Many households want one set in the living room that receives the old amplitude-modulated bands and the new FM stations and also plays records from a separate gramophone. They need a tabletop valve radio with a row of piano keys: off, long wave, short wave, medium wave and FM. It stands on a shelf or sideboard, runs for several hours an evening in a dry room at 10 to 35 °C, and is worked by people of all ages, sometimes roughly. A listener must see at a glance where the set is tuned, also in a dim room.

The set plugs into an earthed 230 V, 50 Hz wall socket (CEE 7/7). Outdoor aerial and earth, FM dipole and gramophone pickup each arrive on a pair of 4 mm plugs at 19 mm centres. Nothing that a user can touch, the pickup's metal included, may be connected to the mains. A repairer must be able to change valves and dial lamps from behind.

The maker is a radio factory with its own moulding and press shops. No mould may have more than two side slides. Wiring is done by hand, so the works must be wired and aligned on an open bench before they enter the case.

| Target | Value |
|---|---|
| Yearly volume | 50,000 |
| Size without mains cord | at most 370 wide, 250 high, 190 mm deep |
| Mass | at most 5.5 kg |
| Mains power | at most 45 W |
| Sound output | at least 1.5 W |
| FM range | 87 to 100 MHz |
| Pointer travel | at least 90 mm |
| Tuning, end to end | 4 to 7 turns of the knob |
| Key travel at its front edge | 7 to 11 mm |
| Key force | 5 to 15 N |
| Knob diameter | at least 25 mm |
| Rough use, no damage | 100 N on a key or knob, 50 N on dial or loudspeaker grille |

The designer's answer:

## What the brief fixes

Three demands shape the set. Touchable metal must be free of the mains, which decides the power supply. Four to seven knob turns must cover the half turn of a tuning capacitor, which asks for a reduction of 8 to 14 to 1. And a key pushed with 100 N must find a solid stop, because its lever multiplies the force.

## Supply: isolated, with series heaters

The five valves take 19, 12.6, 28, 45 and 26 V at 0.1 A, together 130.6 V. One 140 V winding can therefore feed the heaters in series and the anode rectifier, and a 6.3 V winding feeds two lamps. The isolating transformer weighs 0.95 kg, which the mass limit allows by estimate, and the chassis can be earthed.

## Where the loudspeaker goes

| Choice | Taken | Weighed | Why it loses |
|---|---|---|---|
| Supply | isolating transformer | heaters and chassis straight on the mains | puts the pickup and earth sockets on the mains |
| Loudspeaker | above the dial | beside the dial | drive with its knobs 250 mm + loudspeaker 102 mm + walls 7 mm = 359 mm. Only 11 mm of the 370 mm is left for gaps, screw posts and the frame round dial and grille |
| Tuning | cord drive | knob on the capacitor | half a turn instead of four or more |
| | | gear pair | gives the reduction, but the pointer still needs a drive of its own |
| Mains switch | closed by any band key | opened by a latched off key | a half-pressed band key would free the off key and leave the set on with no band |
| Cabinet | phenolic | polystyrene | softens near 90 °C, and valve bulbs reach 110 to 200 °C |

The loudspeaker sits behind a wide grille, with dial, knobs and keys below it. The dial lies back in the bezel, so the knobs end no further forward than the bead on the rim and add nothing to the depth.

## Keys that release each other

Each key sits on a 1.5 mm steel lever that swings 8° on a 4 mm rod. The front edge of the key, 68.4 mm from the rod, falls 9.4 mm. The lever's tail, 23 mm below the rod, moves a band switch 3.0 mm; the switch changes over at 1.5 mm.

Two bars slide across under the levers:

- **Latch bar.** Every key shoves it 1.2 mm aside down a 69° ramp, which frees any key that was held. At the end of the stroke a tooth enters a window in the lever and catches by 0.85 mm. The off key has a ramp but no tooth, so it returns.
- **Switch bar.** Only band keys move it, by 1 mm. At home it presses the mains switch 0.8 mm and holds it open. With no key down the set is off.

Long and short wave pressed together select the gramophone.

A 100 N push on a key's front edge puts 100 × 68.4 / 45 = 152 N on the frame's front wall, where the lever stops. That wall stands ahead of the chassis deck, so two sills in the cabinet carry it.

## Six turns and a pointer from one cord

The cord runs at 2.8 mm radius on the spindle and 33.3 mm on the drum. Half a turn of the drum takes 33.3 / (2 × 2.8) = 5.9 turns of the knob and draws the pointer π × 33.3 = 104.6 mm. At the ends the cord slips. A spring inside the drum keeps it taut.

The pointer runs behind a 3.5 mm acrylic dial. A dark film hides the drive except for three windows, each 119 × 2.2 mm. Two lamps shine into the dial's top edge and down on the pointer; their holders pull out to the rear. Five stays moulded on the dial bear on the backplate, and a rubber buffer backs its lower edge. Flat glass could not carry stays and screw ears in one piece.

## A grille that takes a push

The slats are 2 mm thick with a 2 mm rib in front. A 14 mm bar left across the baffle's 93 mm opening backs them, so no slat spans more than about 40 mm. Grille, cloth and baffle make a 6.5 mm stack. The bezel's four upper posts end 0.8 mm short of the cabinet's lugs, so the screws clamp a thin baffle too.

## Pieces, materials and processes

| Pieces | Material | Process, and what it asks |
|---|---|---|
| Cabinet | phenolic | compression moulding; about 1° draft on the sides, ribs that run out to the front wall, one slide for the underside |
| Bezel, grille, keys | polystyrene | injection moulding; even walls, cored backs |
| Dial | acrylic | injection moulding |
| Knobs, drum | ABS | injection moulding; two slides for the drum's groove |
| Pointer carriage | high-impact polystyrene | injection moulding |
| Chassis, key frame, levers, bars | steel DC01, zinc plated | stamping and bending; clinch nuts give threads in thin sheet |
| Backplate | steel DC01, black paint | the same |
| Beads, pointer | brass C260 | wire bending; the straight crossbar bead and joint sleeve are sawn |
| Knob rings, caps, badge, key strip | brass C260 | blanking, then drawing or bending |
| Spindle, pivot rod | steel 11SMnPb30 | automatic lathe |
| Spindle bush, pulleys | brass C360 | automatic lathe |
| Springs | spring steel | coiling |
| Baffle | MDF | routing |
| Back, cloth, dial mask, insulator | pressboard, fabric, PET | die cutting |
| Circuit board | FR4 | etched, drilled, soldered |

Bought parts include valves and sockets, the tuning capacitor with its screened FM tuner, the concentric volume and tone control, a 102 mm, 4 ohm, 3 W loudspeaker, both transformers, IF filters, ferrite aerial, switches, lamps, fuse, sockets, cord and fasteners.

## Bench first, cabinet last

1. Cement the beads and strip to the bezel and screw in the dial with its mask. Lay in the grille, then the baffle with cloth, loudspeaker and output transformer. Screw this front into the cabinet from inside.
2. Build the key switch; grease its ramps, slots and pivots. Build the dial drive on the backplate and string the cord.
3. Screw transformer, board, sockets, key switch and backplate to the chassis. Wire and align it in the open, with a test output transformer and loudspeaker.
4. Slide the chassis in from behind, fix it with four M4 screws from below, and solder three leads to the output transformer. These joints still break the rule that wiring ends on the bench; a plug and socket must replace them.
5. Push on the knobs and screw on the back. It is vented, but closed behind the mains terminals. Taking it off gives access to valves and lamps; the output valve and the lamp ahead of it come out over the valve's screen.

## Check against the brief

| Target | Verdict |
|---|---|
| Two slides at most | met: the drum needs two, the cabinet one |
| 50,000 a year | not shown: press times, mould cavities and wiring hours are to be worked out |
| Size 370 × 250 × 190 mm | met: about 332 × 224 × 172 mm, from bead sleeve to back screws |
| Mass 5.5 kg | estimated 5.01 kg; to be weighed, with a larger transformer core if one is needed |
| Power 45 W | estimated 37 to 40 W; to be tested |
| Sound 1.5 W | estimated 2 W; to be tested |
| FM 87 to 100 MHz | the tuner is bought for this range; alignment to be tested |
| Touch safety | isolated and earthed by layout; insulation to be tested on every set |
| Plugs | met: three pairs of 4 mm sockets at 19 mm |
| Pointer travel 90 mm | met: 104.6 mm |
| 4 to 7 turns | met: 5.9 |
| Key travel 7 to 11 mm | met: 9.4 mm |
| Key force 5 to 15 N | estimated 7 to 8 N greased, but missed dry at about 16 N; to be tested |
| Knobs 25 mm | met: 28 and 38 mm |
| Rough use | to be tested for keys, knobs, dial and grille |
| Tuning seen at a glance, also in a dim room | open: lamps and a white pointer are there, but the scales have only ticks and lines. Figures and band names must be added, then read in dim light |

Weak spots:

- The keys depend on grease. Quite dry, they would need about 16 N and miss the target. Softer springs on the two bars must bring this below 15 N; it has to be worked out, and tested dry, that the switch bar still holds the mains switch open.
- The latch holds by only 0.85 mm, so bar and levers need close stamping, to tolerances still to be worked out.
- The 40 VA transformer has little margin at full load. Its r.m.s. load, with the rectifier's current pulses, must be worked out; above 40 VA it needs a larger core.
- The output valve, the hottest, stands 13 mm from the pressboard back. The vents there must prove themselves in a heat test of several hours in a room at 35 °C. Because pressboard can burn, a bright zinc-plated screen, bent up from the chassis, stands between the two, 9.5 mm from the valve and 2 mm from the back; it covers three vents, so the test must also show that the valve stays cool enough.

The model below still has the old bar springs, soldered leads to the output transformer, and scales without figures or band names. It can't be released until these are put right.

design.py (build123d, millimetres) builds the pieces and their assembly, and ends with product, the parts list, where each made piece names the folder of its shop programs. Its other words: bodies: what moves as one, the first standing still; joins: how the copies of a body hold; joints: a tree, each at 0 in the pose drawn; holds_by: the pair that keeps a setting, or hand, or load; stops: copies that meet at the end of a range; couples: gears, screws, belts and cables; followers: pushed along until they touch; springs: their two ends; cables: drawn only; order: each copy with the way it comes from, and how far; show: about six seconds of the product at work; along: threaded on before the wire is fixed; in_place: wound, tied or threaded where it sits; yearly: how many are made in a year; spec: the ratings, loads, sizes and flows of such a product. Part 1 of 3:

FILE: design.py
"""Tabletop valve radio with five piano keys: long, short and medium wave and FM."""
import math

from build123d import *


# Outlines seen from the front: top, bottom, half width at top and bottom, corner radius at top and bottom, bow of the sides, crown
CABINET = (212, 3, 163.5, 150, 23, 20, 3, 9.5)
BEZEL = (204, 15, 149.5, 139, 15, 14, 0.8, 0)
INNER = (190, 35.5, 132, 123.8, 10.5, 20, 0, 0)

# Cabinet and back
DEPTH, WALL, FLARE, NOSE_R = 167, 3.5, 2.9, 7
FLOOR_FRONT, FLOOR_REAR = 8, 6
FEET = [(x, y) for x in (-116, 116) for y in (24, 152)]
LEDGE_X, LEDGE_Z, LEDGE_FALL = 116, 10.6, 0.01
CHASSIS_SCREWS = [(x, y) for x in (-LEDGE_X, LEDGE_X) for y in (60, 130)]
CHASSIS_SEAT, CHASSIS_Z, FOOT_D, SILL_X = 6.2, 11, 12, 28
BACK_Y, BACK_T = 161, 3
BACK_SCREWS = [(s * x, z) for s in (-1, 1) for x, z in ((55, 210), (152.5, 164), (144.5, 50))]  # the lowest two ribs also guide the chassis
LUG_Y, LUG_T = 24, 6
BAFFLE_NIP, FACE_Y = 0.8, 0.5  # the posts end short of the lugs and the rim short of the cabinet, so that the screws clamp a thin baffle too
BAFFLE_POSTS = [(s * x, z) for s in (-1, 1) for x, z in ((132, 187), (128.5, 98))]
FRONT_SCREWS = BAFFLE_POSTS + [(-116, 30), (116, 30)]

# Bezel, beads, grille and baffle
RIM_Y, RIM_W, LAND_Y, LAND_W, SEAT_Y, LIP_W = -2.5, 5.8, 14, 1.7, 17.5, 3.7
COVE = ((0, RIM_Y - 0.4), (0.13, 2), (0.38, 7.5), (0.7, 12), (1, LAND_Y))  # share of the way from rim to land, depth
OPENING = 3.5  # the rim laps the cabinet by this much
BEAD_D, BEAD_INSET, INNER_BEAD_D, INNER_BEAD_END = 2.2, 2.7, 2, 50.8
SLEEVE_D, SLEEVE_WALL, SLEEVE_L = 3, 0.35, 14
BAR_Y, BAR_Z, BAR_HALF, BAR_LOW, BAR_TOP = 14.6, 90, 122, 87, 94.5
WELL_Y, WELL_HALF, WELL_TOP = -1, 50, 31.3
STRIP_HALF, STRIP_H, STRIP_Z, BRASS_T = 48.6, 8.6, 25.7, 0.4
SLATS, SLAT_W, RIB_W, RIB_H, SLAT_LOW, SLAT_TOP = 21, 5.4, 3.2, 2, 97, 184
PITCH_LOW, PITCH_TOP, FAN = 11.15, 11.6, 1.2
GRILLE_T, CLOTH_T, BAFFLE_T = 2, 0.5, 4
BADGE_W, BADGE_H, BADGE_Z, BADGE_RIM = 14.4, 16, 124.7, 0.4
BAFFLE_W, BAFFLE_H, BAFFLE_R, POST_HOLE, SPEAKER_Z = 276, 106, 6, 6.5, 144.5
BOLT_NECK, BOLT_SEAT_D, BOLT_SEAT = 4.2, 10.5, 1.2  # for ribbed loudspeaker bolts
SPEAKER_HOLE, SPEAKER_PITCH, OUTPUT_X, OUTPUT_CORE = 93, 81.5, -88, 48
BAFFLE_BAR, BAR_CORNER = 14, 4  # a bar across the opening backs the slats
BAFFLE_BOLTS = [(s * SPEAKER_PITCH / 2, t * SPEAKER_PITCH / 2) for s in (-1, 1) for t in (-1, 1)] + [(OUTPUT_X, t * (OUTPUT_CORE / 2 + 7)) for t in (-1, 1)]

# Dial and knobs
LEAN, DIAL_Y, KNOB_X, KNOB_Z, DIAL_T = 8, 21, 87.5, 60.5, 3.5
DIAL_SCREWS, EAR_W, EAR_H, EAR_T = [(-128.5, 81), (128.5, 81)], 9, 8, 3
DIAL_STAYS = [(-78, 53), (-56, 87.5), (0, 87.5), (56, 87.5), (78, 53)]  # behind the knobs and the crossbar
WINDOWS, WINDOW_L, WINDOW_W = (79, 57.3, 49), 119, 2.2
MASK_T, MASK_TOP, MASK_HOLE = 0.2, 86.5, 31
LARGE_D, LARGE_FACE, LARGE_H = 38, 33, 8
SMALL_D, SMALL_FACE, SMALL_H = 28, 23.6, 13.5
CAP_D, CAP_RISE, RING_DEPTH, RING_R = 15, 1, 3.5, 1.8
LARGE_HUB, SMALL_HUB, SEAT_L, SEAT_TIGHT, CEMENT = 10, 8, 5.5, 0.06, 0.1  # knobs and drum press on knurls, whose crests stand 0.2 over the bores
HUB_SLIT, GRIP_L, PILOT = 1.2, 3, 0.1  # a knob's hub is slit into two fingers, which grip at their tips and pull off at 30 to 80 N
DIAL = Plane((0, DIAL_Y, KNOB_Z), x_dir=(1, 0, 0), z_dir=(0, -math.cos(math.radians(LEAN)), math.sin(math.radians(LEAN))))
MASK = DIAL.offset(-DIAL_T - MASK_T)

# Dial drive, measured on the backplate's face from the knobs' height
PLATE, PLATE_T, PLATE_HALF, PLATE_TOP, SIDE_TOP = DIAL.offset(-17), 2, 134, 31, 25
PLATE_SCREWS = [(x, 42) for x in (-129, -88, 70, 129)]
LARGE_AT, SMALL_AT, SHAFT_END, CONTROL_FLOOR = 18, 26.5, 34.5, -PLATE_T - 1.9
SHAFT_D, NOSE_D, JOURNAL_D, WAIST_D, WAIST_R = 6, 4, 5.95, 5, 6.5  # control shafts 6 and 4 to IEC 60390
BUSH_D, BUSH_PITCH, BUSH_L, BUSH_FLANGE, FLANGE_D = 10, 0.75, 12, 1.5, 14  # control bush M10 x 0.75
BUSH_SPIGOT, BUSH_RELIEF = 1.2, 1.2
CLIP_GROOVES, CLIP_W, SPINDLE_TAIL = (BUSH_FLANGE + 0.1, -BUSH_L - 0.85), 0.75, -15
CORD_D, CORD_H, CORD_V = 0.6, 6, 18
DRUM_AT, DRUM_R, DRUM_W, DRUM_GROOVE, NOTCH_ANGLE = (108, 43), 33, 5, 2.4, -37
PULLEY_R, PULLEY_D, PULLEY_L, PULLEY_W, PULLEY_HUB, PULLEY_BORE = 5, 12.5, 9.8, 3.6, 7, 4.1
PULLEY_GROOVE, PULLEY_MID = 1.5, CORD_H - 0.1
PULLEYS = [(-68, CORD_V - PULLEY_R - CORD_D / 2), (67, CORD_V + PULLEY_R + CORD_D / 2)]
TRAVEL = math.pi * (DRUM_R + CORD_D / 2)
TUNING_TURN = 6.4 * 360  # six turns take the pointer from end to end; there the cord slips and the knob turns on
CARRIAGE_V, CARRIAGE_L, POINTER_D, POINTER_H, POINTER_L = CORD_V + CORD_D / 2 + 3, 13, 1.2, 11.5, 38
CAPACITOR_SCREWS = [(0, 14), (-16, -10), (16, -10)]  # locked with varnish
GANG_L, TUNER_L = 36, 22
LAMPS, LAMP_HOLE = [(-27, 37), (27, 37)], 16  # they shine into the dial's top edge, and down on the pointer
GROMMET_AT, GROMMET_HOLE, AERIAL_X, AERIAL_V = (-93, -28), 12, 45, 2
KEY_GAP_X, KEY_GAP_W = -10, 144  # the gap clears the mains switch's tags on the left and the sliding bars' tangs on the right
CORD_SPRING = (4, 0.5, 18)  # outside diameter, wire, fitted length

# Keys and key switch
KEY_PITCH, KEY_W, KEY_Y, KEY_REAR, KEY_TOP = 18.5, 17.6, 1.6, 20, 38.7
KEY_X = [KEY_PITCH * k for k in range(-2, 3)]
KEY_ROOM = 2.5 * KEY_PITCH + 0.65
SHEET, DECK_T = 1, 1.5
DECK_Z = CHASSIS_Z + DECK_T
PIVOT_Y, PIVOT_Z, KEY_SWING, ROD_D, ROD_L, ROD_GROOVE = 70, 45, 8, 4, 116, (3.2, 0.65)
LEVER_T, LEVER_LOW, LEVER_SEAT, LEVER_TOP, LEVER_TIP, TAIL_Y = 1.5, 29, 36.5, 39, (8, 35), 80
COMB_Y, COMB_TOP, GUIDE_Y, CHEEK_X, SPRING_Y = 25, 42, 78, 55, 44
FRAME_SCREWS, ROD_CLIP_X, PLAY = [(-46, 60), (46, 60)], CHEEK_X + 0.4, 0.3
LATCH_Y, LATCH_Z, LATCH_H, LATCH_END, LATCH_SHOULDER = 29.5, 25, 12, -56.8, 42
LATCH_CATCH, LATCH_SPARE, TOOTH_Z = 0.85, 0.35, 25.3  # depth of the catch, lift beyond letting go, underside of the teeth
LATCH_LIFT = LATCH_CATCH + LATCH_SPARE
RAMP_ANGLE, RAMP_TOP, NOTCH_FLOOR = 69, LEVER_LOW - 0.1, 22.5  # ramps, slots and pivots are greased, and would still slide dry
SWITCH_BAR_Y, SWITCH_BAR_END, SWITCH_LIFT = 36.5, -60, 1
MAINS_SWITCH_AT, SWITCH_HOLES, SWITCH_PRESSED = (SWITCH_BAR_END - 8.1, LATCH_Z + 2.5), 9.5, 0.8
SWITCH_SETTING, INSULATOR_T = 1.4, 0.5
KEY_SPRING = (6, 0.6, LEVER_LOW - DECK_Z - SHEET)
LATCH_SPRING = (6, 0.5, CHEEK_X - SHEET - LATCH_SHOULDER)

# Chassis and board
M3_CLINCH, M4_CLINCH = 4.2, 5.4  # holes for clinch nuts and standoffs
DECK_HALF, DECK_FRONT, DECK_REAR = 138, 31, 159
APRONS = [(-108, -58, 93), (-39, 11, 105), (72, 133.5, 58)]  # left end, right end, top: one for cord and fuse, one that screens the back from the output valve, one for the sockets
MAINS_AT, MAINS_CORE, MAINS_FEET, GRIP_AT, FUSE_AT, EARTH_AT = (-100, 125), 66, (54, 44), (-70, 30), (-84, 82), (-76, 84)
MAINS_SCREWS = [(MAINS_AT[0] + s * MAINS_FEET[0] / 2, MAINS_AT[1] + t * MAINS_FEET[1] / 2) for s in (-1, 1) for t in (-1, 1)]
PANEL_AT, PANEL_T, PANEL_SCREWS = (110, 41), 1.5, [(-7, 0), (7, 0)]
PANEL_SOCKETS = [(x, z) for x in (-14, 0, 14) for z in (-9.5, 9.5)]  # 4 mm sockets at 19 mm centres: aerial and earth, FM dipole, pickup
STANDOFF, BOARD_T, BOARD_R = 8, 1.6, 2
BOARD_TOP = CHASSIS_Z + STANDOFF + BOARD_T
BOARD = [(-60, 80), (134, 80), (134, 155), (-60, 155)]
BOARD_SCREWS = [(-55, 85), (-55, 150), (129, 85), (129, 150), (31, 121), (86, 150)]
SLIDER_Y, SLIDER_L = 99.5, 27
SOCKETS, SOCKET_ANGLE = {"mixer": (120, 122), "if": (72, 137), "detector": (18, 137), "output": (-14, 137)}, -90  # the heater pins face the rear
FILTERS, SMOOTHING_AT, SOCKET_H = [(94, 119), (45, 137)], (-43, 98), 10
SOCKET_TAGS = [(9.5 * math.cos(math.radians(36 * k)), 9.5 * math.sin(math.radians(36 * k))) for k in range(1, 10)] + [(0, 0)]  # noval, and the centre screen
FILTER_TABS, SMOOTHING_LUGS, TAG_HOLE, LUG_HOLE = [(0, -10.5), (0, 10.5)], [(0, 5), (-5, -4), (5, -4)], 2, 2.5
TERMINALS = {"supply": (-56, 116, 90), "output": (-36, 129, 90), "control": (-6, 117, 0), "pickup": (-9.5, 104, 90), "rod": (9.5, 87, 90),  # first pin of a row, and its angle
             "fm": (46, 97.5, 90), "tuning": (92, 88, 0), "aerial": (114, 88, 0), "heater": (94, 137, 0)}
TERMINAL_PITCH = 5

UP = (Align.CENTER, Align.CENTER, Align.MIN)
DOWN = (Align.CENTER, Align.CENTER, Align.MAX)


def front(y):
    """The upright plane at depth y, facing the listener."""
    return Plane.XZ.offset(-y)


def shrunk(shape, by):
    top, bottom, wide, narrow, r_top, r_bottom, bow, crown = shape
    return top - by, bottom + by, wide - by, narrow - by, r_top - by, r_bottom - by, bow, crown


def outline(shape, y):
    """One of the rounded, tapering outlines as a face at depth y."""
    top, bottom, wide, narrow, r_top, r_bottom, bow, crown = shape
    with BuildSketch() as face:
        with BuildLine():
            Line((narrow, bottom), (-narrow, bottom))
            for a, b, rise in (((-narrow, bottom), (-wide, top), bow), ((-wide, top), (wide, top), crown), ((wide, top), (narrow, bottom), bow)):
                SagittaArc(a, b, rise) if rise else Line(a, b)
        make_face()
        fillet(face.vertices().sort_by(Axis.Y)[-2:], r_top)
        fillet(face.vertices().sort_by(Axis.Y)[:2], r_bottom)
    return front(y) * face.face()


def cove(behind=0):
    """The hollow from the bezel's rim to its inner land, or the same hollow so far behind it."""
    rim, land = shrunk(BEZEL, RIM_W), shrunk(INNER, -LAND_W)
    rows = [([a + (b - a) * share for a, b in zip(rim, land)], y + behind * (0.6 + 1.15 * share)) for share, y in COVE]
    return loft([outline(shrunk(shape, -behind), y) for shape, y in rows], mode=Mode.PRIVATE)


def bead_path(shape, y, gap):
    """An outline as the path of a wire whose ends lie at -gap and +gap on the bottom run."""
    bottom, *others = outline(shape, y).edges().sort_by(Axis.Z)
    ends = [Edge.make_line(v, (math.copysign(gap, v.X), y, v.Z)) for v in bottom.vertices()]
    return Wire(ends + others)


def wire(path, d):
    with BuildPart() as rod:
        with BuildSketch(Plane(path @ 0, z_dir=path % 0)):
            Circle(d / 2)
        sweep(path=path)
    return rod.part


def folded(t, *points):
    """The section of a sheet bent at radius t; the points follow its outside, anticlockwise."""
    with BuildSketch() as section:
        with BuildLine():
            Polyline(*points)
            offset(amount=t, side=Side.LEFT, kind=Kind.INTERSECTION)
        make_face()
        for corner in points[1:-1]:
            for nearest, r in ((1, t), (0, 2 * t)):
                fillet(section.vertices().sort_by_distance((*corner, 0))[nearest], r)
    return section.sketch


def turned(*points, rounds=()):
    """A solid about z from (radius, height) corners; rounds lists (corner number, radius)."""
    with BuildPart() as body:
        with BuildSketch(Plane.XZ) as section:
            Polygon(*points, align=None)
            for k, r in rounds:
                fillet(section.vertices().sort_by_distance((*points[k], 0))[0], r)
        revolve(axis=Axis.Z)
    return body.part


# ---- Cabinet and front ----

def cabinet_room():
    inside = shrunk(CABINET, WALL)
    ends = [(inside, FLOOR_FRONT, FACE_Y + WALL), (shrunk(inside, -FLARE), FLOOR_REAR, DEPTH)]
    with BuildPart() as room:
        loft([outline((s[0], floor, *s[2:]), y) for s, floor, y in ends])
        fillet(room.faces().sort_by(Axis.Y)[0].edges(), NOSE_R - WALL)
        for points, reach, width in ((BACK_SCREWS, BACK_Y, 13), (FRONT_SCREWS, LUG_Y + LUG_T, 12)):  # ribs for the back, lugs for the bezel
            with BuildSketch(front(0)):
                for x, z in points:
                    with Locations(Location((x, z), 90 if z > BEZEL[0] else 180 * (x < 0))), Locations((25, 0)):
                        SlotCenterToCenter(50, width)
            extrude(amount=-reach, taper=0.7, mode=Mode.SUBTRACT)
        with BuildSketch(Plane((0, 0, LEDGE_Z), x_dir=(1, 0, 0), z_dir=(0, LEDGE_FALL, 1))):  # ledges for the chassis, falling to the rear for draft
            with Locations((-LEDGE_X, 0), (LEDGE_X, 0)):
                Polygon((-8.5, 0), (8.5, 0), (6.5, 142), (-6.5, 142), align=None)
        extrude(amount=-LEDGE_Z, mode=Mode.SUBTRACT)
        with BuildSketch(Plane((0, COMB_Y + 2 * SHEET, DECK_Z), x_dir=(1, 0, 0), z_dir=(0, LEDGE_FALL, 1))):  # sills, which take a hard push on a key
            with Locations((-SILL_X, 0), (SILL_X, 0)):
                Polygon((-2.8, -COMB_Y), (2.8, -COMB_Y), (2.4, 3.2), (-2.4, 3.2), align=None)
        extrude(amount=-DECK_Z, mode=Mode.SUBTRACT)
    return room.part


def cabinet_mouth():
    return loft([outline(shrunk(BEZEL, OPENING), 0), outline(shrunk(BEZEL, OPENING + 0.4), LUG_Y)], mode=Mode.PRIVATE)


def cabinet_body():
    rear = shrunk(CABINET, -FLARE)
    with BuildPart() as body:
        loft([outline(CABINET, FACE_Y), outline((rear[0], CABINET[1], *rear[2:]), DEPTH)])
        fillet(body.faces().sort_by(Axis.Y)[0].edges(), NOSE_R)
        with Locations(*FEET):
            Cone(7, 8, CABINET[1] + 1, align=UP)
    return body.part


def floor_openings():
    with BuildPart() as openings:
        with BuildSketch(Plane.XY.offset(CABINET[1])):  # air inlets
            with Locations((0, 100)), GridLocations(14, 0, 13, 1):
                Rectangle(4, 50)
        extrude(amount=FLOOR_FRONT - CABINET[1], taper=2)
        with Locations(*[(x, y, CABINET[1]) for x, y in CHASSIS_SCREWS]):
            Cone(4.8, 4.6, CHASSIS_SEAT - CABINET[1], align=UP)
            Cone(2.45, 2.3, LEDGE_Z - CABINET[1], align=UP)
    return openings.part


def cabinet_holes():
    with BuildPart() as holes:
        for points, y, d, depth in ((FRONT_SCREWS, LUG_Y + LUG_T, 3.4, LUG_T), (BACK_SCREWS, BACK_Y, 3, 11)):
            with BuildSketch(front(y)), Locations(*points):
                Circle(d / 2)
            extrude(amount=depth)
    return holes.part


def make_cabinet():
    with BuildPart() as cabinet:
        add(cabinet_body())
        for hollow in (cabinet_room(), cabinet_mouth(), floor_openings(), cabinet_holes()):
            add(hollow, mode=Mode.SUBTRACT)
    return cabinet.part


def key_room():
    with BuildPart() as room:
        with BuildSketch(front(WELL_Y + 2)):
            with Locations((0, 29.8)):
                Rectangle(2 * KEY_ROOM, 21.4)
        extrude(amount=-22, taper=-0.6)
    return room.part


def make_bezel():
    with BuildPart() as well:  # cheeks and front wall round the keys
        with BuildSketch(Plane.YZ) as cheek:
            with BuildLine():
                Polyline((SEAT_Y, KEY_TOP), (SEAT_Y, 18), (WELL_Y, 18), (WELL_Y, WELL_TOP), (1.4, WELL_TOP + 0.2))
                ThreePointArc((1.4, WELL_TOP + 0.2), (8, 36.4), (SEAT_Y, KEY_TOP))
            make_face()
            fillet(cheek.vertices().sort_by_distance((WELL_Y, WELL_TOP, 0))[:2], 1)
        extrude(amount=60, both=True)
        with BuildSketch(front(WELL_Y)):
            Rectangle(2 * WELL_HALF, 100)
        extrude(amount=-20, taper=-1, mode=Mode.INTERSECT)
        fillet(well.edges().filter_by(lambda e: abs(e.center().X) > KEY_ROOM and e.center().Z > 19 and e.center().Y < SEAT_Y - 1), 0.6)
    with BuildPart() as hollow:  # cove, and the two windows with the crossbar between them
        loft([outline(shrunk(INNER, by), y) for by, y in ((LAND_W, LAND_Y), (LIP_W - 0.1, SEAT_Y - 1.2), (LIP_W + 0.1, 27))], ruled=True)
        with BuildSketch(Plane.YZ) as bar:
            Polygon((BAR_Y, BAR_LOW + 0.4), (28, BAR_LOW), (28, BAR_TOP + 0.2), (SEAT_Y - 0.8, BAR_TOP), (BAR_Y, BAR_TOP - 2), align=None)
            fillet(bar.vertices().group_by(Axis.X)[0], 1)
        extrude(amount=140, both=True, mode=Mode.SUBTRACT)
        add(cove())
        add(well.part, mode=Mode.SUBTRACT)
    with BuildPart() as dial_seat:
        with BuildSketch(front(SEAT_Y)):
            add(Plane.XZ.to_local_coords(outline(shrunk(INNER, LIP_W - 2.2), 0)))
            Rectangle(300, 2 * BAR_LOW + 5, mode=Mode.INTERSECT)
        extrude(amount=-9, taper=1)
        split(bisect_by=DIAL)
    with BuildPart() as bezel:
        loft([outline(BEZEL, 0), outline(shrunk(BEZEL, 0.1), RIM_Y)])
        fillet(bezel.faces().sort_by(Axis.Y)[0].edges(), 1.2)
        add([cove(2), dial_seat.part])
        with BuildSketch(front(LUG_Y)):  # screw posts
            with Locations(*FRONT_SCREWS, *DIAL_SCREWS):
                Circle(2.8)
        extrude(amount=LUG_Y + 1, taper=-0.6)
        add([hollow.part, key_room()], mode=Mode.SUBTRACT)
        fillet(bezel.faces().sort_by(Axis.Y)[0].inner_wires()[0].edges(), 1)
        with BuildSketch(front(LUG_Y)):
            with Locations(*FRONT_SCREWS, *DIAL_SCREWS):
                Circle(1.15)
        extrude(amount=8, mode=Mode.SUBTRACT)
        with BuildSketch(front(LUG_Y)), Locations(*BAFFLE_POSTS):
            Circle(POST_HOLE / 2)
        extrude(amount=BAFFLE_NIP, mode=Mode.SUBTRACT)
        add(wire(outline(shrunk(BEZEL, BEAD_INSET), RIM_Y).outer_wire(), BEAD_D + 0.06), mode=Mode.SUBTRACT)
        add(wire(bead_path(INNER, LAND_Y, INNER_BEAD_END - 0.2), INNER_BEAD_D + 0.06), mode=Mode.SUBTRACT)
        for y, z, d, length in ((BAR_Y, BAR_Z, INNER_BEAD_D, 2 * BAR_HALF), (RIM_Y, BEZEL[1] + BEAD_INSET, SLEEVE_D, SLEEVE_L)):
            with Locations((0, y, z)):
                Cylinder(d / 2 + 0.03, length + 0.4, rotation=(0, 90, 0), mode=Mode.SUBTRACT)
        with BuildSketch(front(WELL_Y)):  # slots for the strip's tabs
            with Locations((0, STRIP_Z)):
                with GridLocations(2 * STRIP_HALF - 1, 0, 2, 1):
                    Rectangle(1.1, 4.2)
        extrude(amount=-3, mode=Mode.SUBTRACT)
    return bezel.part


def outer_bead_path():
    return bead_path(shrunk(BEZEL, BEAD_INSET), RIM_Y, 0.25)


def inner_bead_path():
    return bead_path(INNER, LAND_Y, INNER_BEAD_END)


def make_outer_bead():
    return wire(outer_bead_path(), BEAD_D)


def make_inner_bead():
    return wire(inner_bead_path(), INNER_BEAD_D)


def make_bar_bead():
    with BuildPart() as bead:
        Cylinder(INNER_BEAD_D / 2, 2 * BAR_HALF, rotation=(0, 90, 0))
    return bead.part


def make_sleeve():
    with BuildPart() as sleeve:
        with BuildSketch(Plane.YZ):
            Circle(SLEEVE_D / 2)
            Circle(SLEEVE_D / 2 - SLEEVE_WALL, mode=Mode.SUBTRACT)
        extrude(amount=SLEEVE_L / 2, both=True)
    return sleeve.part


def make_strip():
    with BuildPart() as strip:
        with BuildSketch():
            RectangleRounded(2 * STRIP_HALF - 4 * BRASS_T, STRIP_H, 1)
        extrude(amount=BRASS_T)
        with BuildSketch(Plane.XZ):  # tabs
            add(folded(BRASS_T, (STRIP_HALF, -2.8), (STRIP_HALF, BRASS_T), (-STRIP_HALF, BRASS_T), (-STRIP_HALF, -2.8)))
        extrude(amount=2, both=True)
    return strip.part

def make_grille():
    slats = [((PITCH_LOW * k, SLAT_LOW), (PITCH_TOP * k + math.copysign(FAN * max(abs(k) - 7, 0), k), SLAT_TOP)) for k in range(-(SLATS // 2), SLATS // 2 + 1)]
    places = [Location(((a[0] + b[0]) / 2, (a[1] + b[1]) / 2), math.degrees(math.atan2(b[1] - a[1], b[0] - a[0]))) for a, b in slats]
    with BuildPart() as grille:
        with BuildSketch(front(SEAT_Y + GRILLE_T)):
            with Locations((0, SPEAKER_Z - 1.5)):
                RectangleRounded(BAFFLE_W, BAFFLE_H - 3, BAFFLE_R)
            Polygon((-123, SLAT_LOW + 1.5), (123, SLAT_LOW + 1.5), (127.5, SLAT_TOP - 1.5), (-127.5, SLAT_TOP - 1.5), align=None, mode=Mode.SUBTRACT)
            with Locations(*places):
                Rectangle(SLAT_TOP - SLAT_LOW, SLAT_W)
            with Locations(*BAFFLE_POSTS):
                Circle(POST_HOLE / 2, mode=Mode.SUBTRACT)
        extrude(amount=GRILLE_T)
        with BuildSketch(front(SEAT_Y)):
            with Locations(*places):
                SlotCenterToCenter(SLAT_TOP - SLAT_LOW - 0.6, RIB_W)
        extrude(amount=RIB_H, taper=12)
        fillet(grille.edges().group_by(Axis.Y)[0], 1.1)
        with BuildSketch(front(SEAT_Y + GRILLE_T)):  # pad for the badge
            with Locations((0, BADGE_Z - BADGE_H / 2)):
                RectangleRounded(8, 9, 2)
        extrude(amount=GRILLE_T + RIB_H, taper=2)
    return grille.part


def shield(by, z):
    r = BADGE_W / 2
    with BuildSketch(Plane.XY.offset(z)) as face:
        with Locations((0, r - BADGE_H)):
            Circle(r - by)
            Rectangle(2 * (r - by), BADGE_H - r - by, align=(Align.CENTER, Align.MIN))
        fillet(face.vertices().sort_by(Axis.Y)[-2:], max(0.8 - by, 0.5))
    return face.sketch


def badge_field(lower):
    """The sunk field inside the badge's raised border, at its front (0) or its back (1)."""
    slip, top = lower * BRASS_T * 0.41, BADGE_RIM + BRASS_T * (1 - lower)
    return loft([shield(1.1 - slip, top), shield(1.1 + BADGE_RIM - slip, top - BADGE_RIM)], mode=Mode.PRIVATE)


def make_badge():
    with BuildPart() as badge:
        extrude(shield(0, BADGE_RIM), BRASS_T)
        add(badge_field(1))
        add(badge_field(0), mode=Mode.SUBTRACT)
    return badge.part


def baffle_outline():
    with BuildSketch() as face:
        RectangleRounded(BAFFLE_W, BAFFLE_H, BAFFLE_R)
        with Locations(*[(x, z - SPEAKER_Z) for x, z in BAFFLE_POSTS]):
            Circle(POST_HOLE / 2, mode=Mode.SUBTRACT)
    return face.sketch


def make_cloth():
    with BuildPart() as cloth:
        extrude(baffle_outline(), CLOTH_T)
    return cloth.part


def make_baffle():
    with BuildPart() as baffle:
        extrude(baffle_outline(), -BAFFLE_T)
        with BuildSketch() as opening:
            Circle(SPEAKER_HOLE / 2)
            Rectangle(SPEAKER_HOLE, BAFFLE_BAR, mode=Mode.SUBTRACT)
            fillet(opening.vertices(), BAR_CORNER)
        extrude(amount=-BAFFLE_T, mode=Mode.SUBTRACT)
        with Locations(*BAFFLE_BOLTS):
            CounterBoreHole(BOLT_NECK / 2, BOLT_SEAT_D / 2, BOLT_SEAT)
    return baffle.part


def dial_outline(top):
    """The dial up to a height, cut out over the keys."""
    with BuildSketch() as face:
        add(Plane.XZ.to_local_coords(outline(shrunk(INNER, LIP_W - 2.2), 0)))
        Rectangle(300, 2 * top, mode=Mode.INTERSECT)
        Rectangle(2 * KEY_ROOM + 0.4, 2 * KEY_TOP + 1, mode=Mode.SUBTRACT)
    return face.sketch


def make_dial():
    with BuildPart() as stays:  # they bear on the backplate
        with BuildSketch(front(DIAL_Y)), Locations(*DIAL_STAYS):
            Rectangle(6, 1.8)
        extrude(amount=-24, taper=0.6)
        split(bisect_by=PLATE)
        split(bisect_by=DIAL.offset(-DIAL_T), keep=Keep.BOTTOM)
    with BuildPart() as dial:
        with BuildSketch(front(SEAT_Y - 1)):
            add(dial_outline(BAR_LOW + 2.5))
            with Locations((-KNOB_X, KNOB_Z), (KNOB_X, KNOB_Z)):
                Circle(8, mode=Mode.SUBTRACT)
        extrude(amount=-13, taper=-0.6)
        split(bisect_by=DIAL, keep=Keep.BOTTOM)
        split(bisect_by=DIAL.offset(-DIAL_T))
        with BuildSketch(front(LUG_Y)):  # ears
            with Locations(*DIAL_SCREWS):
                RectangleRounded(EAR_W, EAR_H, 1)
                Circle(1.7, mode=Mode.SUBTRACT)
        extrude(amount=-EAR_T)
        add(stays.part)
        with BuildSketch(DIAL):  # engraved ticks: megahertz and channels for FM, metre bands, scale rules
            for z, first, last, count, high in ((52.2, -40.4, 47.8, 14, 2.4), (45.8, -40, 44, 40, 1.4), (55, -54, 54, 10, 1.2)):
                with Locations(((first + last) / 2, z - KNOB_Z)):
                    with GridLocations((last - first) / (count - 1), 0, count, 1):
                        Rectangle(0.6, high)
            with Locations((0, 82.8 - KNOB_Z), (0, 76.8 - KNOB_Z)):
                Rectangle(WINDOW_L, 0.6)
        extrude(amount=-0.3, mode=Mode.SUBTRACT)
    return dial.part


def make_mask():
    with BuildPart() as mask:
        with BuildSketch(MASK):
            add(Pos(0, -KNOB_Z) * dial_outline(MASK_TOP))
            with Locations((-KNOB_X, 0), (KNOB_X, 0)):
                Circle(MASK_HOLE / 2, mode=Mode.SUBTRACT)
            with Locations(*[(0, z - KNOB_Z) for z in WINDOWS]):
                SlotOverall(WINDOW_L, WINDOW_W, mode=Mode.SUBTRACT)
        extrude(amount=MASK_T)
    return mask.part


def make_back():  # vented pressboard
    with BuildPart() as back:
        with BuildSketch(front(BACK_Y)):
            inside = shrunk(CABINET, WALL - FLARE + 0.7)
            add(Plane.XZ.to_local_coords(outline((inside[0], FLOOR_REAR + 0.7, *inside[2:]), 0)))
            for x, z, count in ((35, 90, 14), (0, 135, 19), (0, 180, 19)):  # no vents behind the mains terminals
                with Locations((x, z)), GridLocations(14, 0, count, 1):
                    SlotOverall(34, 4, rotation=90, mode=Mode.SUBTRACT)
            with Locations(*BACK_SCREWS):
                Circle(2, mode=Mode.SUBTRACT)
            with Locations((GRIP_AT[0], 0)):
                SlotCenterToCenter(2 * GRIP_AT[1], 18, rotation=90, mode=Mode.SUBTRACT)
            with Locations(FUSE_AT):
                Circle(9, mode=Mode.SUBTRACT)
            with Locations(PANEL_AT):
                RectangleRounded(41, 31, 4, mode=Mode.SUBTRACT)
        extrude(amount=-BACK_T)
    return back.part


# ---- Knobs ----

def knob_cup(d, face, h):
    r = d / 2 - BRASS_T - CEMENT
    return turned((r - 1.8, 0), (r + 0.02 * (h - RING_DEPTH), 0), (r, h - RING_DEPTH), (r - 0.06, h - BRASS_T), (face / 2 - 0.1, h - BRASS_T), (face / 2 - 0.1, h),
                  (0, h), (0, h - 2.4), (r - 2, h - 2.4), rounds=((3, RING_R - BRASS_T), (8, 0.6)))


def hub_slit(hub):
    with BuildPart() as slit:
        with BuildSketch():
            Rectangle(HUB_SLIT, hub + 1)
        extrude(amount=SEAT_L, taper=1)
    return slit.part


def knob_seat(d, start, end):
    """The outline of a shaft in a knob: splined or knurled under the fingers' tips, then a plain pilot."""
    pilot = d / 2 - PILOT
    return [(d / 2, start + GRIP_L), (pilot, start + GRIP_L + 0.3), (pilot, end - 0.2), (pilot - 0.2, end)]


LARGE_SEAT, SMALL_SEAT = knob_seat(SHAFT_D, LARGE_AT, LARGE_AT + SEAT_L), knob_seat(NOSE_D, SMALL_AT, SHAFT_END)


def make_large_knob():
    with BuildPart() as knob:
        add(knob_cup(LARGE_D, LARGE_FACE, LARGE_H))
        Cone(LARGE_HUB / 2, LARGE_HUB / 2 + 0.1, LARGE_H - 1, align=UP)
        Cylinder((SHAFT_D - SEAT_TIGHT) / 2, SEAT_L, align=UP, mode=Mode.SUBTRACT)
        add(hub_slit(LARGE_HUB), mode=Mode.SUBTRACT)
        with Locations((0, 0, SEAT_L)):  # it seats on the shaft's shoulder, and the nose passes through
            Cone(NOSE_D / 2 + 0.3, NOSE_D / 2 + 0.4, LARGE_H - SEAT_L, align=UP, mode=Mode.SUBTRACT)
    return knob.part


def make_small_knob():
    with BuildPart() as knob:
        add(knob_cup(SMALL_D, SMALL_FACE, SMALL_H))
        Cone(SMALL_HUB / 2, SMALL_HUB / 2 + 0.12, SMALL_H - 2, align=UP)
        Cylinder((NOSE_D - SEAT_TIGHT) / 2, SHAFT_END - SMALL_AT, align=UP, mode=Mode.SUBTRACT)
        add(hub_slit(SMALL_HUB), mode=Mode.SUBTRACT)
        Cone(1.25, 1.1, SMALL_H - 1.4, align=UP, mode=Mode.SUBTRACT)
        with Locations((0, 0, SMALL_H - BRASS_T)):
            Cylinder(CAP_D / 2 + CEMENT, BRASS_T, align=UP, mode=Mode.SUBTRACT)
            add(cap_cone())
    return knob.part


def cap_cone(lift=0):
    return turned((0, -1), (CAP_D / 2, -1), (CAP_D / 2, lift), (1, CAP_RISE + lift), (0, CAP_RISE + lift), rounds=((3, 8 + lift),))


def make_cap():
    with BuildPart() as cap:
        add(cap_cone(BRASS_T))
        add(cap_cone(), mode=Mode.SUBTRACT)
    return cap.part


def ring_cup(d, inside, depth):
    r = d / 2 - inside
    return turned((0, -inside), (r - 0.06, -inside), (r - 0.06 + 0.017 * (depth - inside), -depth), (0, -depth), rounds=((1, RING_R - inside),))


def make_ring(d, face):
    with BuildPart() as ring:
        add(ring_cup(d, 0, RING_DEPTH))
        add(ring_cup(d, BRASS_T, RING_DEPTH), mode=Mode.SUBTRACT)
        Hole(face / 2)
    return ring.part


def make_large_ring():
    return make_ring(LARGE_D, LARGE_FACE)


def make_small_ring():
    return make_ring(SMALL_D, SMALL_FACE)


# ---- Key switch ----

def key_hollow():  # open underneath, with two ribs that take the lever between them
    with BuildPart() as hollow:
        with BuildSketch(Plane.XY.offset(LEVER_LOW)):
            with Locations((0, (KEY_Y + KEY_REAR) / 2)):
                RectangleRounded(KEY_W - 3.2, KEY_REAR - KEY_Y - 3.2, 1)
            with Locations((0, LEVER_TIP[0])):
                Rectangle(LEVER_T + 2.8, 14, align=(Align.CENTER, Align.MIN), mode=Mode.SUBTRACT)
                Rectangle(LEVER_T + 0.2, 14, align=(Align.CENTER, Align.MIN))
        extrude(amount=8, taper=0.6)
        with BuildSketch(Plane.YZ):
            Polygon((KEY_Y, LEVER_LOW), (KEY_REAR, LEVER_LOW), (KEY_REAR, LEVER_SEAT), LEVER_TIP, (KEY_Y, 31.8), align=None)
        extrude(amount=KEY_W, both=True, mode=Mode.INTERSECT)
    return hollow.part


def make_key():
    with BuildPart() as key:
        with BuildSketch(Plane.YZ) as side:
            with BuildLine():
                Polyline((KEY_REAR - 0.1, KEY_TOP), (KEY_REAR, LEVER_LOW), (KEY_Y, LEVER_LOW), (KEY_Y + 0.1, 34.2))
                ThreePointArc((KEY_Y + 0.1, 34.2), (10, 37.3), (KEY_REAR - 0.1, KEY_TOP))
            make_face()
            fillet(side.vertices().sort_by_distance((KEY_Y, 34.2, 0))[0], 2.5)
        extrude(amount=KEY_W, both=True)
        with BuildSketch(Plane.XY.offset(LEVER_LOW)):
            Rectangle(KEY_W + 0.1, 100)
        extrude(amount=12, taper=0.6, mode=Mode.INTERSECT)
        fillet(key.edges().filter_by(lambda e: abs(e.center().X) > 8 and e.center().Y < KEY_REAR - 1 and e.center().Z > LEVER_LOW + 1), 0.9)
        add(key_hollow(), mode=Mode.SUBTRACT)
    return key.part


def make_lever():
    with BuildPart() as lever:
        with BuildSketch(Plane.YZ) as side:
            Polygon((LEVER_TIP[0], LEVER_LOW), (SPRING_Y - 1.8, LEVER_LOW), (SPRING_Y - 1.8, LEVER_LOW - 3.5), (SPRING_Y + 1.8, LEVER_LOW - 3.5),
                    (SPRING_Y + 1.8, LEVER_LOW), (PIVOT_Y - 8, LEVER_LOW), (PIVOT_Y - 3, 22), (TAIL_Y, 22), (TAIL_Y, 26), (PIVOT_Y + 5, 28), (PIVOT_Y + 5, PIVOT_Z + 5),
                    (PIVOT_Y - 4, PIVOT_Z + 5), (50, LEVER_TOP), (COMB_Y - 1.5, LEVER_TOP), (KEY_REAR + 1, LEVER_SEAT), (KEY_REAR, LEVER_SEAT), LEVER_TIP, align=None)
            fillet([v for v in side.vertices() if v.X > 49 or v.X < KEY_REAR - 1 or v.Y < LEVER_LOW - 1], 1)
            with Locations((PIVOT_Y, PIVOT_Z)):
                Circle(ROD_D / 2 + 0.08, mode=Mode.SUBTRACT)
            with Locations((LATCH_Y - 2, LEVER_LOW + LEVER_T + 0.05)):  # the window that the latch's tooth drops into
                RectangleRounded(4.5, 4.5, 0.5, align=(Align.CENTER, Align.MIN), mode=Mode.SUBTRACT)
        extrude(amount=LEVER_T / 2, both=True)
    return lever.part


def ramp(lift):
    """The flank of a notch by which a lever's lower edge shoves a bar aside, from its nose up."""
    return [(LEVER_T / 2 - lift, RAMP_TOP - lift * math.tan(math.radians(RAMP_ANGLE))), (LEVER_T / 2, RAMP_TOP)]


def key_bar(off_flank, band_flank):
    """A sliding bar with a tang for its spring and a notch for each key, whose right flank is given from the floor up."""
    left, top = -LEVER_T / 2 - LATCH_LIFT - PLAY, LATCH_Z + LATCH_H / 2
    with BuildPart() as bar:
        with BuildSketch(Plane.XZ):
            with Locations((LATCH_END, LATCH_Z)):
                Rectangle(LATCH_SHOULDER - LATCH_END, LATCH_H, align=(Align.MIN, Align.CENTER))
                RectangleRounded(CHEEK_X + 3 - LATCH_END, 3.6, 0.8, align=(Align.MIN, Align.CENTER))
            for x in KEY_X:
                flank = off_flank if x == KEY_X[0] else band_flank
                with Locations((x, 0)):
                    Polygon((left, top), (left, NOTCH_FLOOR), (flank[0][0], NOTCH_FLOOR), *flank, (flank[-1][0], top), align=None, mode=Mode.SUBTRACT)
        extrude(amount=LEVER_T / 2, both=True)
    return bar.part


def make_latch_bar():  # a ramp for every key, and under it a tooth for all but the off key
    tooth = [(LEVER_T / 2, TOOTH_Z), (LEVER_T / 2 - LATCH_CATCH, TOOTH_Z)]  # a square catch, then a slope that lets a freed key past the nose
    return key_bar(ramp(LATCH_LIFT), tooth + ramp(LATCH_LIFT))


def make_switch_bar():  # only a band key draws it off the mains switch: the off key's notch has no ramp
    with BuildPart() as bar:
        add(key_bar([(LEVER_T / 2 + PLAY, RAMP_TOP)], ramp(SWITCH_LIFT)))
        with BuildSketch(Plane.XY.offset(LATCH_Z)):  # a tab reaches forward to the plunger
            add(folded(LEVER_T, (-CHEEK_X, LEVER_T / 2), (SWITCH_BAR_END, LEVER_T / 2), (SWITCH_BAR_END, LATCH_Y - 2 - SWITCH_BAR_Y)))
        extrude(amount=LATCH_H / 2, both=True)
    return bar.part


def make_key_frame():
    swing = math.radians(KEY_SWING)
    stop = PIVOT_Z + (LEVER_LOW - PIVOT_Z - (PIVOT_Y - COMB_Y) * math.sin(swing)) / math.cos(swing)
    switch_holes = [(MAINS_SWITCH_AT[0], MAINS_SWITCH_AT[1] + s * SWITCH_HOLES / 2) for s in (-1, 1)]
    low, high = (PLATE.from_local_coords((0, v, -PLATE_T)) for v in (-22, 0))
    with BuildPart() as frame:
        with BuildSketch(Plane.YZ):
            add(folded(SHEET, (COMB_Y, COMB_TOP), (COMB_Y, DECK_Z), (GUIDE_Y, DECK_Z), (GUIDE_Y, 30)))
        extrude(amount=CHEEK_X - 3.5, both=True)
        with BuildSketch(front(COMB_Y + 2 * SHEET)):
            add(folded(SHEET, (-CHEEK_X, PIVOT_Z + 6), (-CHEEK_X, DECK_Z), (CHEEK_X, DECK_Z), (CHEEK_X, PIVOT_Z + 6)))
        extrude(amount=COMB_Y - GUIDE_Y + 4 * SHEET)
        with BuildSketch(Plane.YZ):  # cheeks: they prop the backplate between the knobs, and are pierced for the rod and the bars' tangs
            Polygon((COMB_Y + 2 * SHEET, low.Z), (low.Y, low.Z), (high.Y, high.Z), (COMB_Y + 2 * SHEET, high.Z), align=None)
            with Locations((PIVOT_Y, PIVOT_Z)):
                Circle(ROD_D / 2 + 0.08)
            with Locations((LATCH_Y, LATCH_Z), (SWITCH_BAR_Y, LATCH_Z)):
                Rectangle(LEVER_T + PLAY, 3.6 + PLAY)
        extrude(amount=CHEEK_X, both=True, mode=Mode.SUBTRACT)
        with Locations((-CHEEK_X, LATCH_Y, LATCH_Z), (-CHEEK_X, SWITCH_BAR_Y, LATCH_Z)):
            Box(3, LEVER_T + PLAY, LATCH_H + PLAY, mode=Mode.SUBTRACT)
        with BuildSketch(front(COMB_Y)):  # wing for the mains switch, whose travel is set in the slots
            Polygon((-72, 17.5), (-50, 17.5), (-50, COMB_TOP), (-72, COMB_TOP), align=None)
            with Locations(*switch_holes):
                SlotCenterToCenter(SWITCH_SETTING, 2.2, mode=Mode.SUBTRACT)
        extrude(amount=-SHEET)
        for y, bottom, top in ((COMB_Y, stop, LEVER_TOP), (GUIDE_Y, 19, 31)):  # slots that guide and stop the levers
            with Locations(*[(x, y, bottom) for x in KEY_X]):
                Box(LEVER_T + PLAY, 3, top - bottom, align=UP, mode=Mode.SUBTRACT)
        with Locations(*[(x, y, DECK_Z + SHEET) for x, y in FRAME_SCREWS]):
            Hole(M3_CLINCH / 2, SHEET)
        with Locations(*[(x, SPRING_Y, DECK_Z + SHEET) for x in KEY_X]):  # drawn collars seat the springs
            Hole(1.5, SHEET)
            add(make_washer(3, 3 + SHEET, 1.1))
    return frame.part


def make_insulator():  # between the mains switch and its wing
    with BuildPart() as insulator:
        with BuildSketch():
            with Locations((0, -1.5)):
                RectangleRounded(22, 17, 2)
            with GridLocations(SWITCH_HOLES, 0, 2, 1):
                Circle(1.5, mode=Mode.SUBTRACT)
        extrude(amount=-INSULATOR_T)
    return insulator.part


def make_pivot_rod():
    with BuildPart() as rod:
        Cylinder(ROD_D / 2, ROD_L)
        chamfer(rod.edges().filter_by(GeomType.CIRCLE), 0.4)
        with Locations(*[(0, 0, s * (ROD_CLIP_X + ROD_GROOVE[1] / 2)) for s in (-1, 1)]):  # for E-clips DIN 6799 3.2
            Cylinder(ROD_D, ROD_GROOVE[1], mode=Mode.SUBTRACT)
            Cylinder(ROD_GROOVE[0] / 2, ROD_GROOVE[1])
    return rod.part


def make_spring(d, gauge, length):
    return turned((d / 2 - gauge, 0), (d / 2, 0), (d / 2, length), (d / 2 - gauge, length))


def make_key_spring():
    return make_spring(*KEY_SPRING)


def make_latch_spring():
    return make_spring(*LATCH_SPRING)


def make_cord_spring():
    return make_spring(*CORD_SPRING)


# ---- Chassis and dial drive ----

CHASSIS_FEET = {(x, y): CHASSIS_Z - LEDGE_Z + LEDGE_FALL * y for x, y in CHASSIS_SCREWS}
AERIAL_SCREWS = [(-AERIAL_X, AERIAL_V), (AERIAL_X, AERIAL_V)]

def make_chassis():
    low, high = (PLATE.from_local_coords((0, v, -PLATE_T)) for v in (-40, SIDE_TOP))
    with BuildPart() as chassis:
        with BuildSketch(front(DECK_FRONT)):
            add(folded(DECK_T, (-DECK_HALF, high.Z), (-DECK_HALF, CHASSIS_Z), (DECK_HALF, CHASSIS_Z), (DECK_HALF, high.Z)))
        extrude(amount=DECK_FRONT - DECK_REAR + 2 * DECK_T)
        with BuildSketch(Plane.YZ):  # the sides prop the backplate, and fall to the rear
            Polygon((DECK_FRONT, low.Z), (low.Y, low.Z), (high.Y, high.Z), (DECK_FRONT, high.Z), align=None)
            Polygon((high.Y + 12, high.Z), (DECK_REAR, 24), (DECK_REAR, high.Z), align=None)
        extrude(amount=DECK_HALF, both=True, mode=Mode.SUBTRACT)
        with BuildSketch(Plane.XY.offset(CHASSIS_Z)):
            for d, points in ((3.4, PLATE_SCREWS + FRAME_SCREWS), (4.5, MAINS_SCREWS + [EARTH_AT]), (M3_CLINCH, BOARD_SCREWS)):
                with Locations(*points):
                    Circle(d / 2)
            for x, y, count in ((20, 132, 7), (31, 110, 8), (42, 88, 7), (-83, 66, 2), (83, 66, 2)):  # air holes, under the board and either side of the keys
                with Locations((x, y)), GridLocations(22, 0, count, 1):
                    Circle(8)
        extrude(amount=DECK_T, mode=Mode.SUBTRACT)
        for left, right, top in APRONS:
            with BuildSketch(Plane.YZ.offset(left)):
                add(folded(DECK_T, (DECK_REAR - 3.5, CHASSIS_Z), (DECK_REAR, CHASSIS_Z), (DECK_REAR, top)))
            extrude(amount=right - left)
        with BuildSketch(front(DECK_REAR)), Locations(PANEL_AT):
            for d, points in ((9, PANEL_SOCKETS), (M3_CLINCH, PANEL_SCREWS)):
                with Locations(*points):
                    Circle(d / 2)
        extrude(amount=DECK_T, mode=Mode.SUBTRACT)
        for at, d, flats in ((GRIP_AT, 12, 10.8), (FUSE_AT, 12.2, 11.2)):  # two flats keep strain relief and fuse holder from turning
            with BuildSketch(front(DECK_REAR)), Locations(at):
                Circle(d / 2)
                Rectangle(d, flats, mode=Mode.INTERSECT)
            extrude(amount=DECK_T, mode=Mode.SUBTRACT)
        for (x, y), h in CHASSIS_FEET.items():  # embossed feet, with clinch nuts for the cabinet's screws
            for z, mode in ((CHASSIS_Z, Mode.ADD), (DECK_Z, Mode.SUBTRACT)):
                with Locations((x, y, z)):
                    Cone(FOOT_D / 2, FOOT_D / 2 + h, h, align=DOWN, mode=mode)
            with Locations((x, y, DECK_Z)):
                Hole(M4_CLINCH / 2, h + DECK_T)
    return chassis.part


def make_backplate():
    top = PLATE.from_local_coords((0, DRUM_AT[1] + 23, 0))
    knee = top.Y - (top.Z - DECK_Z) * math.tan(math.radians(LEAN))
    with BuildPart() as plate:
        with BuildSketch(Plane.YZ):
            add(folded(PLATE_T, (top.Y, top.Z), (knee, DECK_Z), (48, DECK_Z)))
        extrude(amount=PLATE_HALF, both=True)
        with BuildSketch(PLATE), Locations((0, SIDE_TOP)):  # ears that lean on the chassis's sides
            RectangleRounded(2 * DECK_HALF, 60, PLATE_T, align=(Align.CENTER, Align.MAX))
        extrude(amount=-PLATE_T)
        with Locations((KEY_GAP_X, 40, DECK_Z)):  # the feet stand either side of the key switch
            Box(KEY_GAP_W, 30, 6, align=UP, mode=Mode.SUBTRACT)
        with Locations(*[(x, y, DECK_Z + PLATE_T) for x, y in PLATE_SCREWS]):
            Hole(M3_CLINCH / 2, PLATE_T)
        with BuildSketch(PLATE):
            with Locations((KEY_GAP_X, -30)):
                RectangleRounded(KEY_GAP_W, 31, 6)
            with Locations((KEY_GAP_X, -38)):
                Rectangle(KEY_GAP_W, 15)
            Polygon((-PLATE_HALF, PLATE_TOP), (70, PLATE_TOP), (DRUM_AT[0] - 20, DRUM_AT[1] + 23), (-PLATE_HALF, DRUM_AT[1] + 23), align=None)
            with Locations(*LAMPS):  # ears for the lamp holders
                RectangleRounded(LAMP_HOLE + 9, LAMP_HOLE + 9, 6, mode=Mode.SUBTRACT)
            with Locations((0, CARRIAGE_V)):
                SlotOverall(TRAVEL + CARRIAGE_L, 6.4)
            for d, points in ((BUSH_D + 0.2, [(-KNOB_X, 0), (KNOB_X, 0), DRUM_AT]), (LAMP_HOLE, LAMPS), (GROMMET_HOLE, [GROMMET_AT]),
                              (3.2, PULLEYS + AERIAL_SCREWS + [(10 - KNOB_X, 0)] + [(DRUM_AT[0] + x, DRUM_AT[1] + v) for x, v in CAPACITOR_SCREWS])):
                with Locations(*points):
                    Circle(d / 2)
        extrude(amount=-PLATE_T, mode=Mode.SUBTRACT)
    return plate.part


def make_spindle():
    journal = JOURNAL_D / 2
    with BuildPart() as spindle:  # both seats for the knobs are knurled
        add(turned((0, SPINDLE_TAIL), (journal - 0.4, SPINDLE_TAIL), (journal, SPINDLE_TAIL + 0.4), (journal, CORD_H), (SHAFT_D / 2, CORD_H),
                   *LARGE_SEAT, (NOSE_D / 2, LARGE_AT + SEAT_L), *SMALL_SEAT, (0, SHAFT_END)))
        with Locations(*[(0, 0, z) for z in CLIP_GROOVES]):  # for E-clips DIN 6799 4
            add(make_washer(4, SHAFT_D, CLIP_W), mode=Mode.SUBTRACT)
        with Locations((0, 0, CORD_H)):  # a hollow waist, in which the cord's turns slide back to the middle
            Torus(WAIST_D / 2 + WAIST_R, WAIST_R, mode=Mode.SUBTRACT)
    return spindle.part


def make_bush():  # a spigot under the flange centres it in the backplate
    r, bore, thread_end = BUSH_D / 2, SHAFT_D / 2, -BUSH_SPIGOT - BUSH_RELIEF
    return turned((bore, -BUSH_L), (r - 0.6, -BUSH_L), (r, 0.6 - BUSH_L), (r, thread_end), (r - 0.6, thread_end), (r - 0.6, -BUSH_SPIGOT), (r, -BUSH_SPIGOT), (r, 0),
                  (FLANGE_D / 2, 0), (FLANGE_D / 2, BUSH_FLANGE), (bore, BUSH_FLANGE))


def make_pulley():
    with BuildPart() as pulley:
        with Locations((0, 0, PULLEY_MID)):
            Cylinder(PULLEY_D / 2, PULLEY_W)
            Cylinder(PULLEY_D / 2, PULLEY_GROOVE, mode=Mode.SUBTRACT)
            Cylinder(PULLEY_R, PULLEY_GROOVE)
        Cylinder(PULLEY_HUB / 2, PULLEY_L, align=UP)
        Hole(PULLEY_BORE / 2)
    return pulley.part


SPRING_END, SPRING_PEG = Vector(22, 0, 3.6), Vector(10, 17.2, 3.6)  # in the drum, whose notch lies on +x


def make_drum():
    flange, r = (DRUM_W - DRUM_GROOVE) / 2, DRUM_R
    with BuildPart() as drum:
        add(turned((0, 0), (r + 2, 0), (r + 2, flange), (r, flange + 0.3), (r, DRUM_W - flange - 0.3), (r + 2, DRUM_W - flange), (r + 2, DRUM_W), (r - 1.5, DRUM_W), (r - 1.6, 1.5),
                   (5.2, 1.5), (5, SEAT_L), (0, SEAT_L), rounds=((8, 0.6), (9, 0.8))))
        Hole((SHAFT_D - SEAT_TIGHT) / 2)
        with BuildSketch(Plane.XY.offset(1.7)), Locations((r, 0)):  # notch for the cord's ends
            Rectangle(6, 3)
        extrude(amount=DRUM_W, taper=-2, mode=Mode.SUBTRACT)
        with Locations((SPRING_PEG.X, SPRING_PEG.Y, 1.5)):  # peg for the spring's hook
            Cone(1.5, 1.4, 5, align=UP)
    return drum.part


def make_carriage():
    with BuildPart() as carriage:
        with BuildSketch(Plane.XY.offset(0.1)):
            with Locations((0, -0.5)):
                RectangleRounded(CARRIAGE_L + 1, 13, 1.5)
        extrude(amount=2)
        with BuildSketch(Plane.XY.offset(0.1)):  # shoe in the backplate's slot
            SlotOverall(CARRIAGE_L, 6)
        extrude(amount=-PLATE_T - 0.3)
        with Locations((0, 0, 2.1)):  # the cord takes a turn round the post, and two dogs keep it in line
            Cone(3.06, 2.96, 7.4, align=UP)
            with Locations(*[(x, -4.2 - CORD_D) for x in (-4.5, 4.5)]):
                Cone(1.27, 1.2, 6, align=UP)
        with Locations((0, 0, -PLATE_T - 0.2)):
            Cylinder(1.15, 6.4, align=UP, mode=Mode.SUBTRACT)
        with Locations((0, 0, 9.5)):
            Hole(POINTER_D / 2 + CEMENT, 3.5)
    return carriage.part


def pointer_path():
    with BuildLine() as path:
        FilletPolyline((0, 0, 6), (0, 0, POINTER_H), (0, -POINTER_L, POINTER_H), radius=2)
    return path.wire()


def make_pointer():
    return wire(pointer_path(), POINTER_D)


def make_board():
    with BuildPart() as board:
        with BuildSketch() as face:
            Polygon(*BOARD, align=None)
            fillet(face.vertices(), BOARD_R)
            with Locations(*BOARD_SCREWS):
                Circle(1.6, mode=Mode.SUBTRACT)
            for places, tags, d in (([Location(p, SOCKET_ANGLE) for p in SOCKETS.values()], SOCKET_TAGS, TAG_HOLE), (FILTERS, FILTER_TABS, TAG_HOLE), ([SMOOTHING_AT], SMOOTHING_LUGS, LUG_HOLE)):
                with Locations(*places), Locations(*tags):
                    Circle(d / 2, mode=Mode.SUBTRACT)
        extrude(amount=BOARD_T)
    return board.part


# ---- Bought units ----

def make_dial_cord():
    c = CORD_D / 2
    wheels = [(Vector(PULLEYS[0]), PULLEY_R + c), (Vector(PULLEYS[1]), -PULLEY_R - c), (Vector(DRUM_AT), DRUM_R + c), (Vector(KNOB_X, 0), WAIST_D / 2 + c)]
    runs = []
    for (a, ra), (b, rb) in zip(wheels, wheels[1:] + wheels[:1]):
        out = (b - a).normalized().rotate(Axis.Z, math.degrees(math.acos((ra - rb) / (b - a).length)))
        runs.append((a + out * ra, b + out * rb))
    with BuildLine() as path:
        for (start, end), (after, _) in zip(runs, runs[1:] + runs[:1]):
            Line(start, end)
            TangentArc(end, after, tangent=end - start)
    with BuildPart() as cord:
        with BuildSketch():
            make_face(path.wire().offset_2d(c).edges())
            make_face(path.wire().offset_2d(-c).edges(), mode=Mode.SUBTRACT)
        extrude(amount=c, both=True)
        with Locations((KNOB_X, 0)):
            add(turned((WAIST_D / 2, -3 * c), (WAIST_D / 2 + CORD_D, -3 * c), (WAIST_D / 2 + CORD_D, 3 * c), (WAIST_D / 2, 3 * c)))
    return cord.part


def make_capacitor_frame():
    with BuildPart() as frame:
        Box(44, 42, GANG_L, align=DOWN)
        with Locations((0, 2, -GANG_L / 2)):
            Box(44, 42, GANG_L - 8, mode=Mode.SUBTRACT)
        with Locations(*[(0, -12, -6 - 3 * k) for k in range(9) if k != 4]):  # stator vanes
            Box(38, 16, 0.6)
        with Locations((0, -23, -GANG_L / 2)), GridLocations(10, 0, 3, 1):  # tags: aerial section, earth, oscillator section
            Box(2.5, 6, 0.6)
        Hole(SHAFT_D / 2 + 0.04)
        with Locations(*CAPACITOR_SCREWS):
            Hole(1.5, 4)
    return frame.part


def make_capacitor_rotor():  # its tail carries the FM vanes, inside the tuner's box
    tail = 4 - GANG_L - TUNER_L
    with BuildPart() as rotor:
        add(turned((0, tail), (3, tail), (3, 4.1 - GANG_L), (3.8, 4.1 - GANG_L), (3.8, -4.1), (3, -4.1), (3, 11), (0, 11)))
        with Locations(*[(0, 0, -7.5 - 3 * k) for k in range(8) if k not in (3, 4)]):
            Cylinder(17, 0.6, arc_size=180, rotation=(0, 0, 180), align=(Align.CENTER, Align.MIN, Align.CENTER))
    return rotor.part
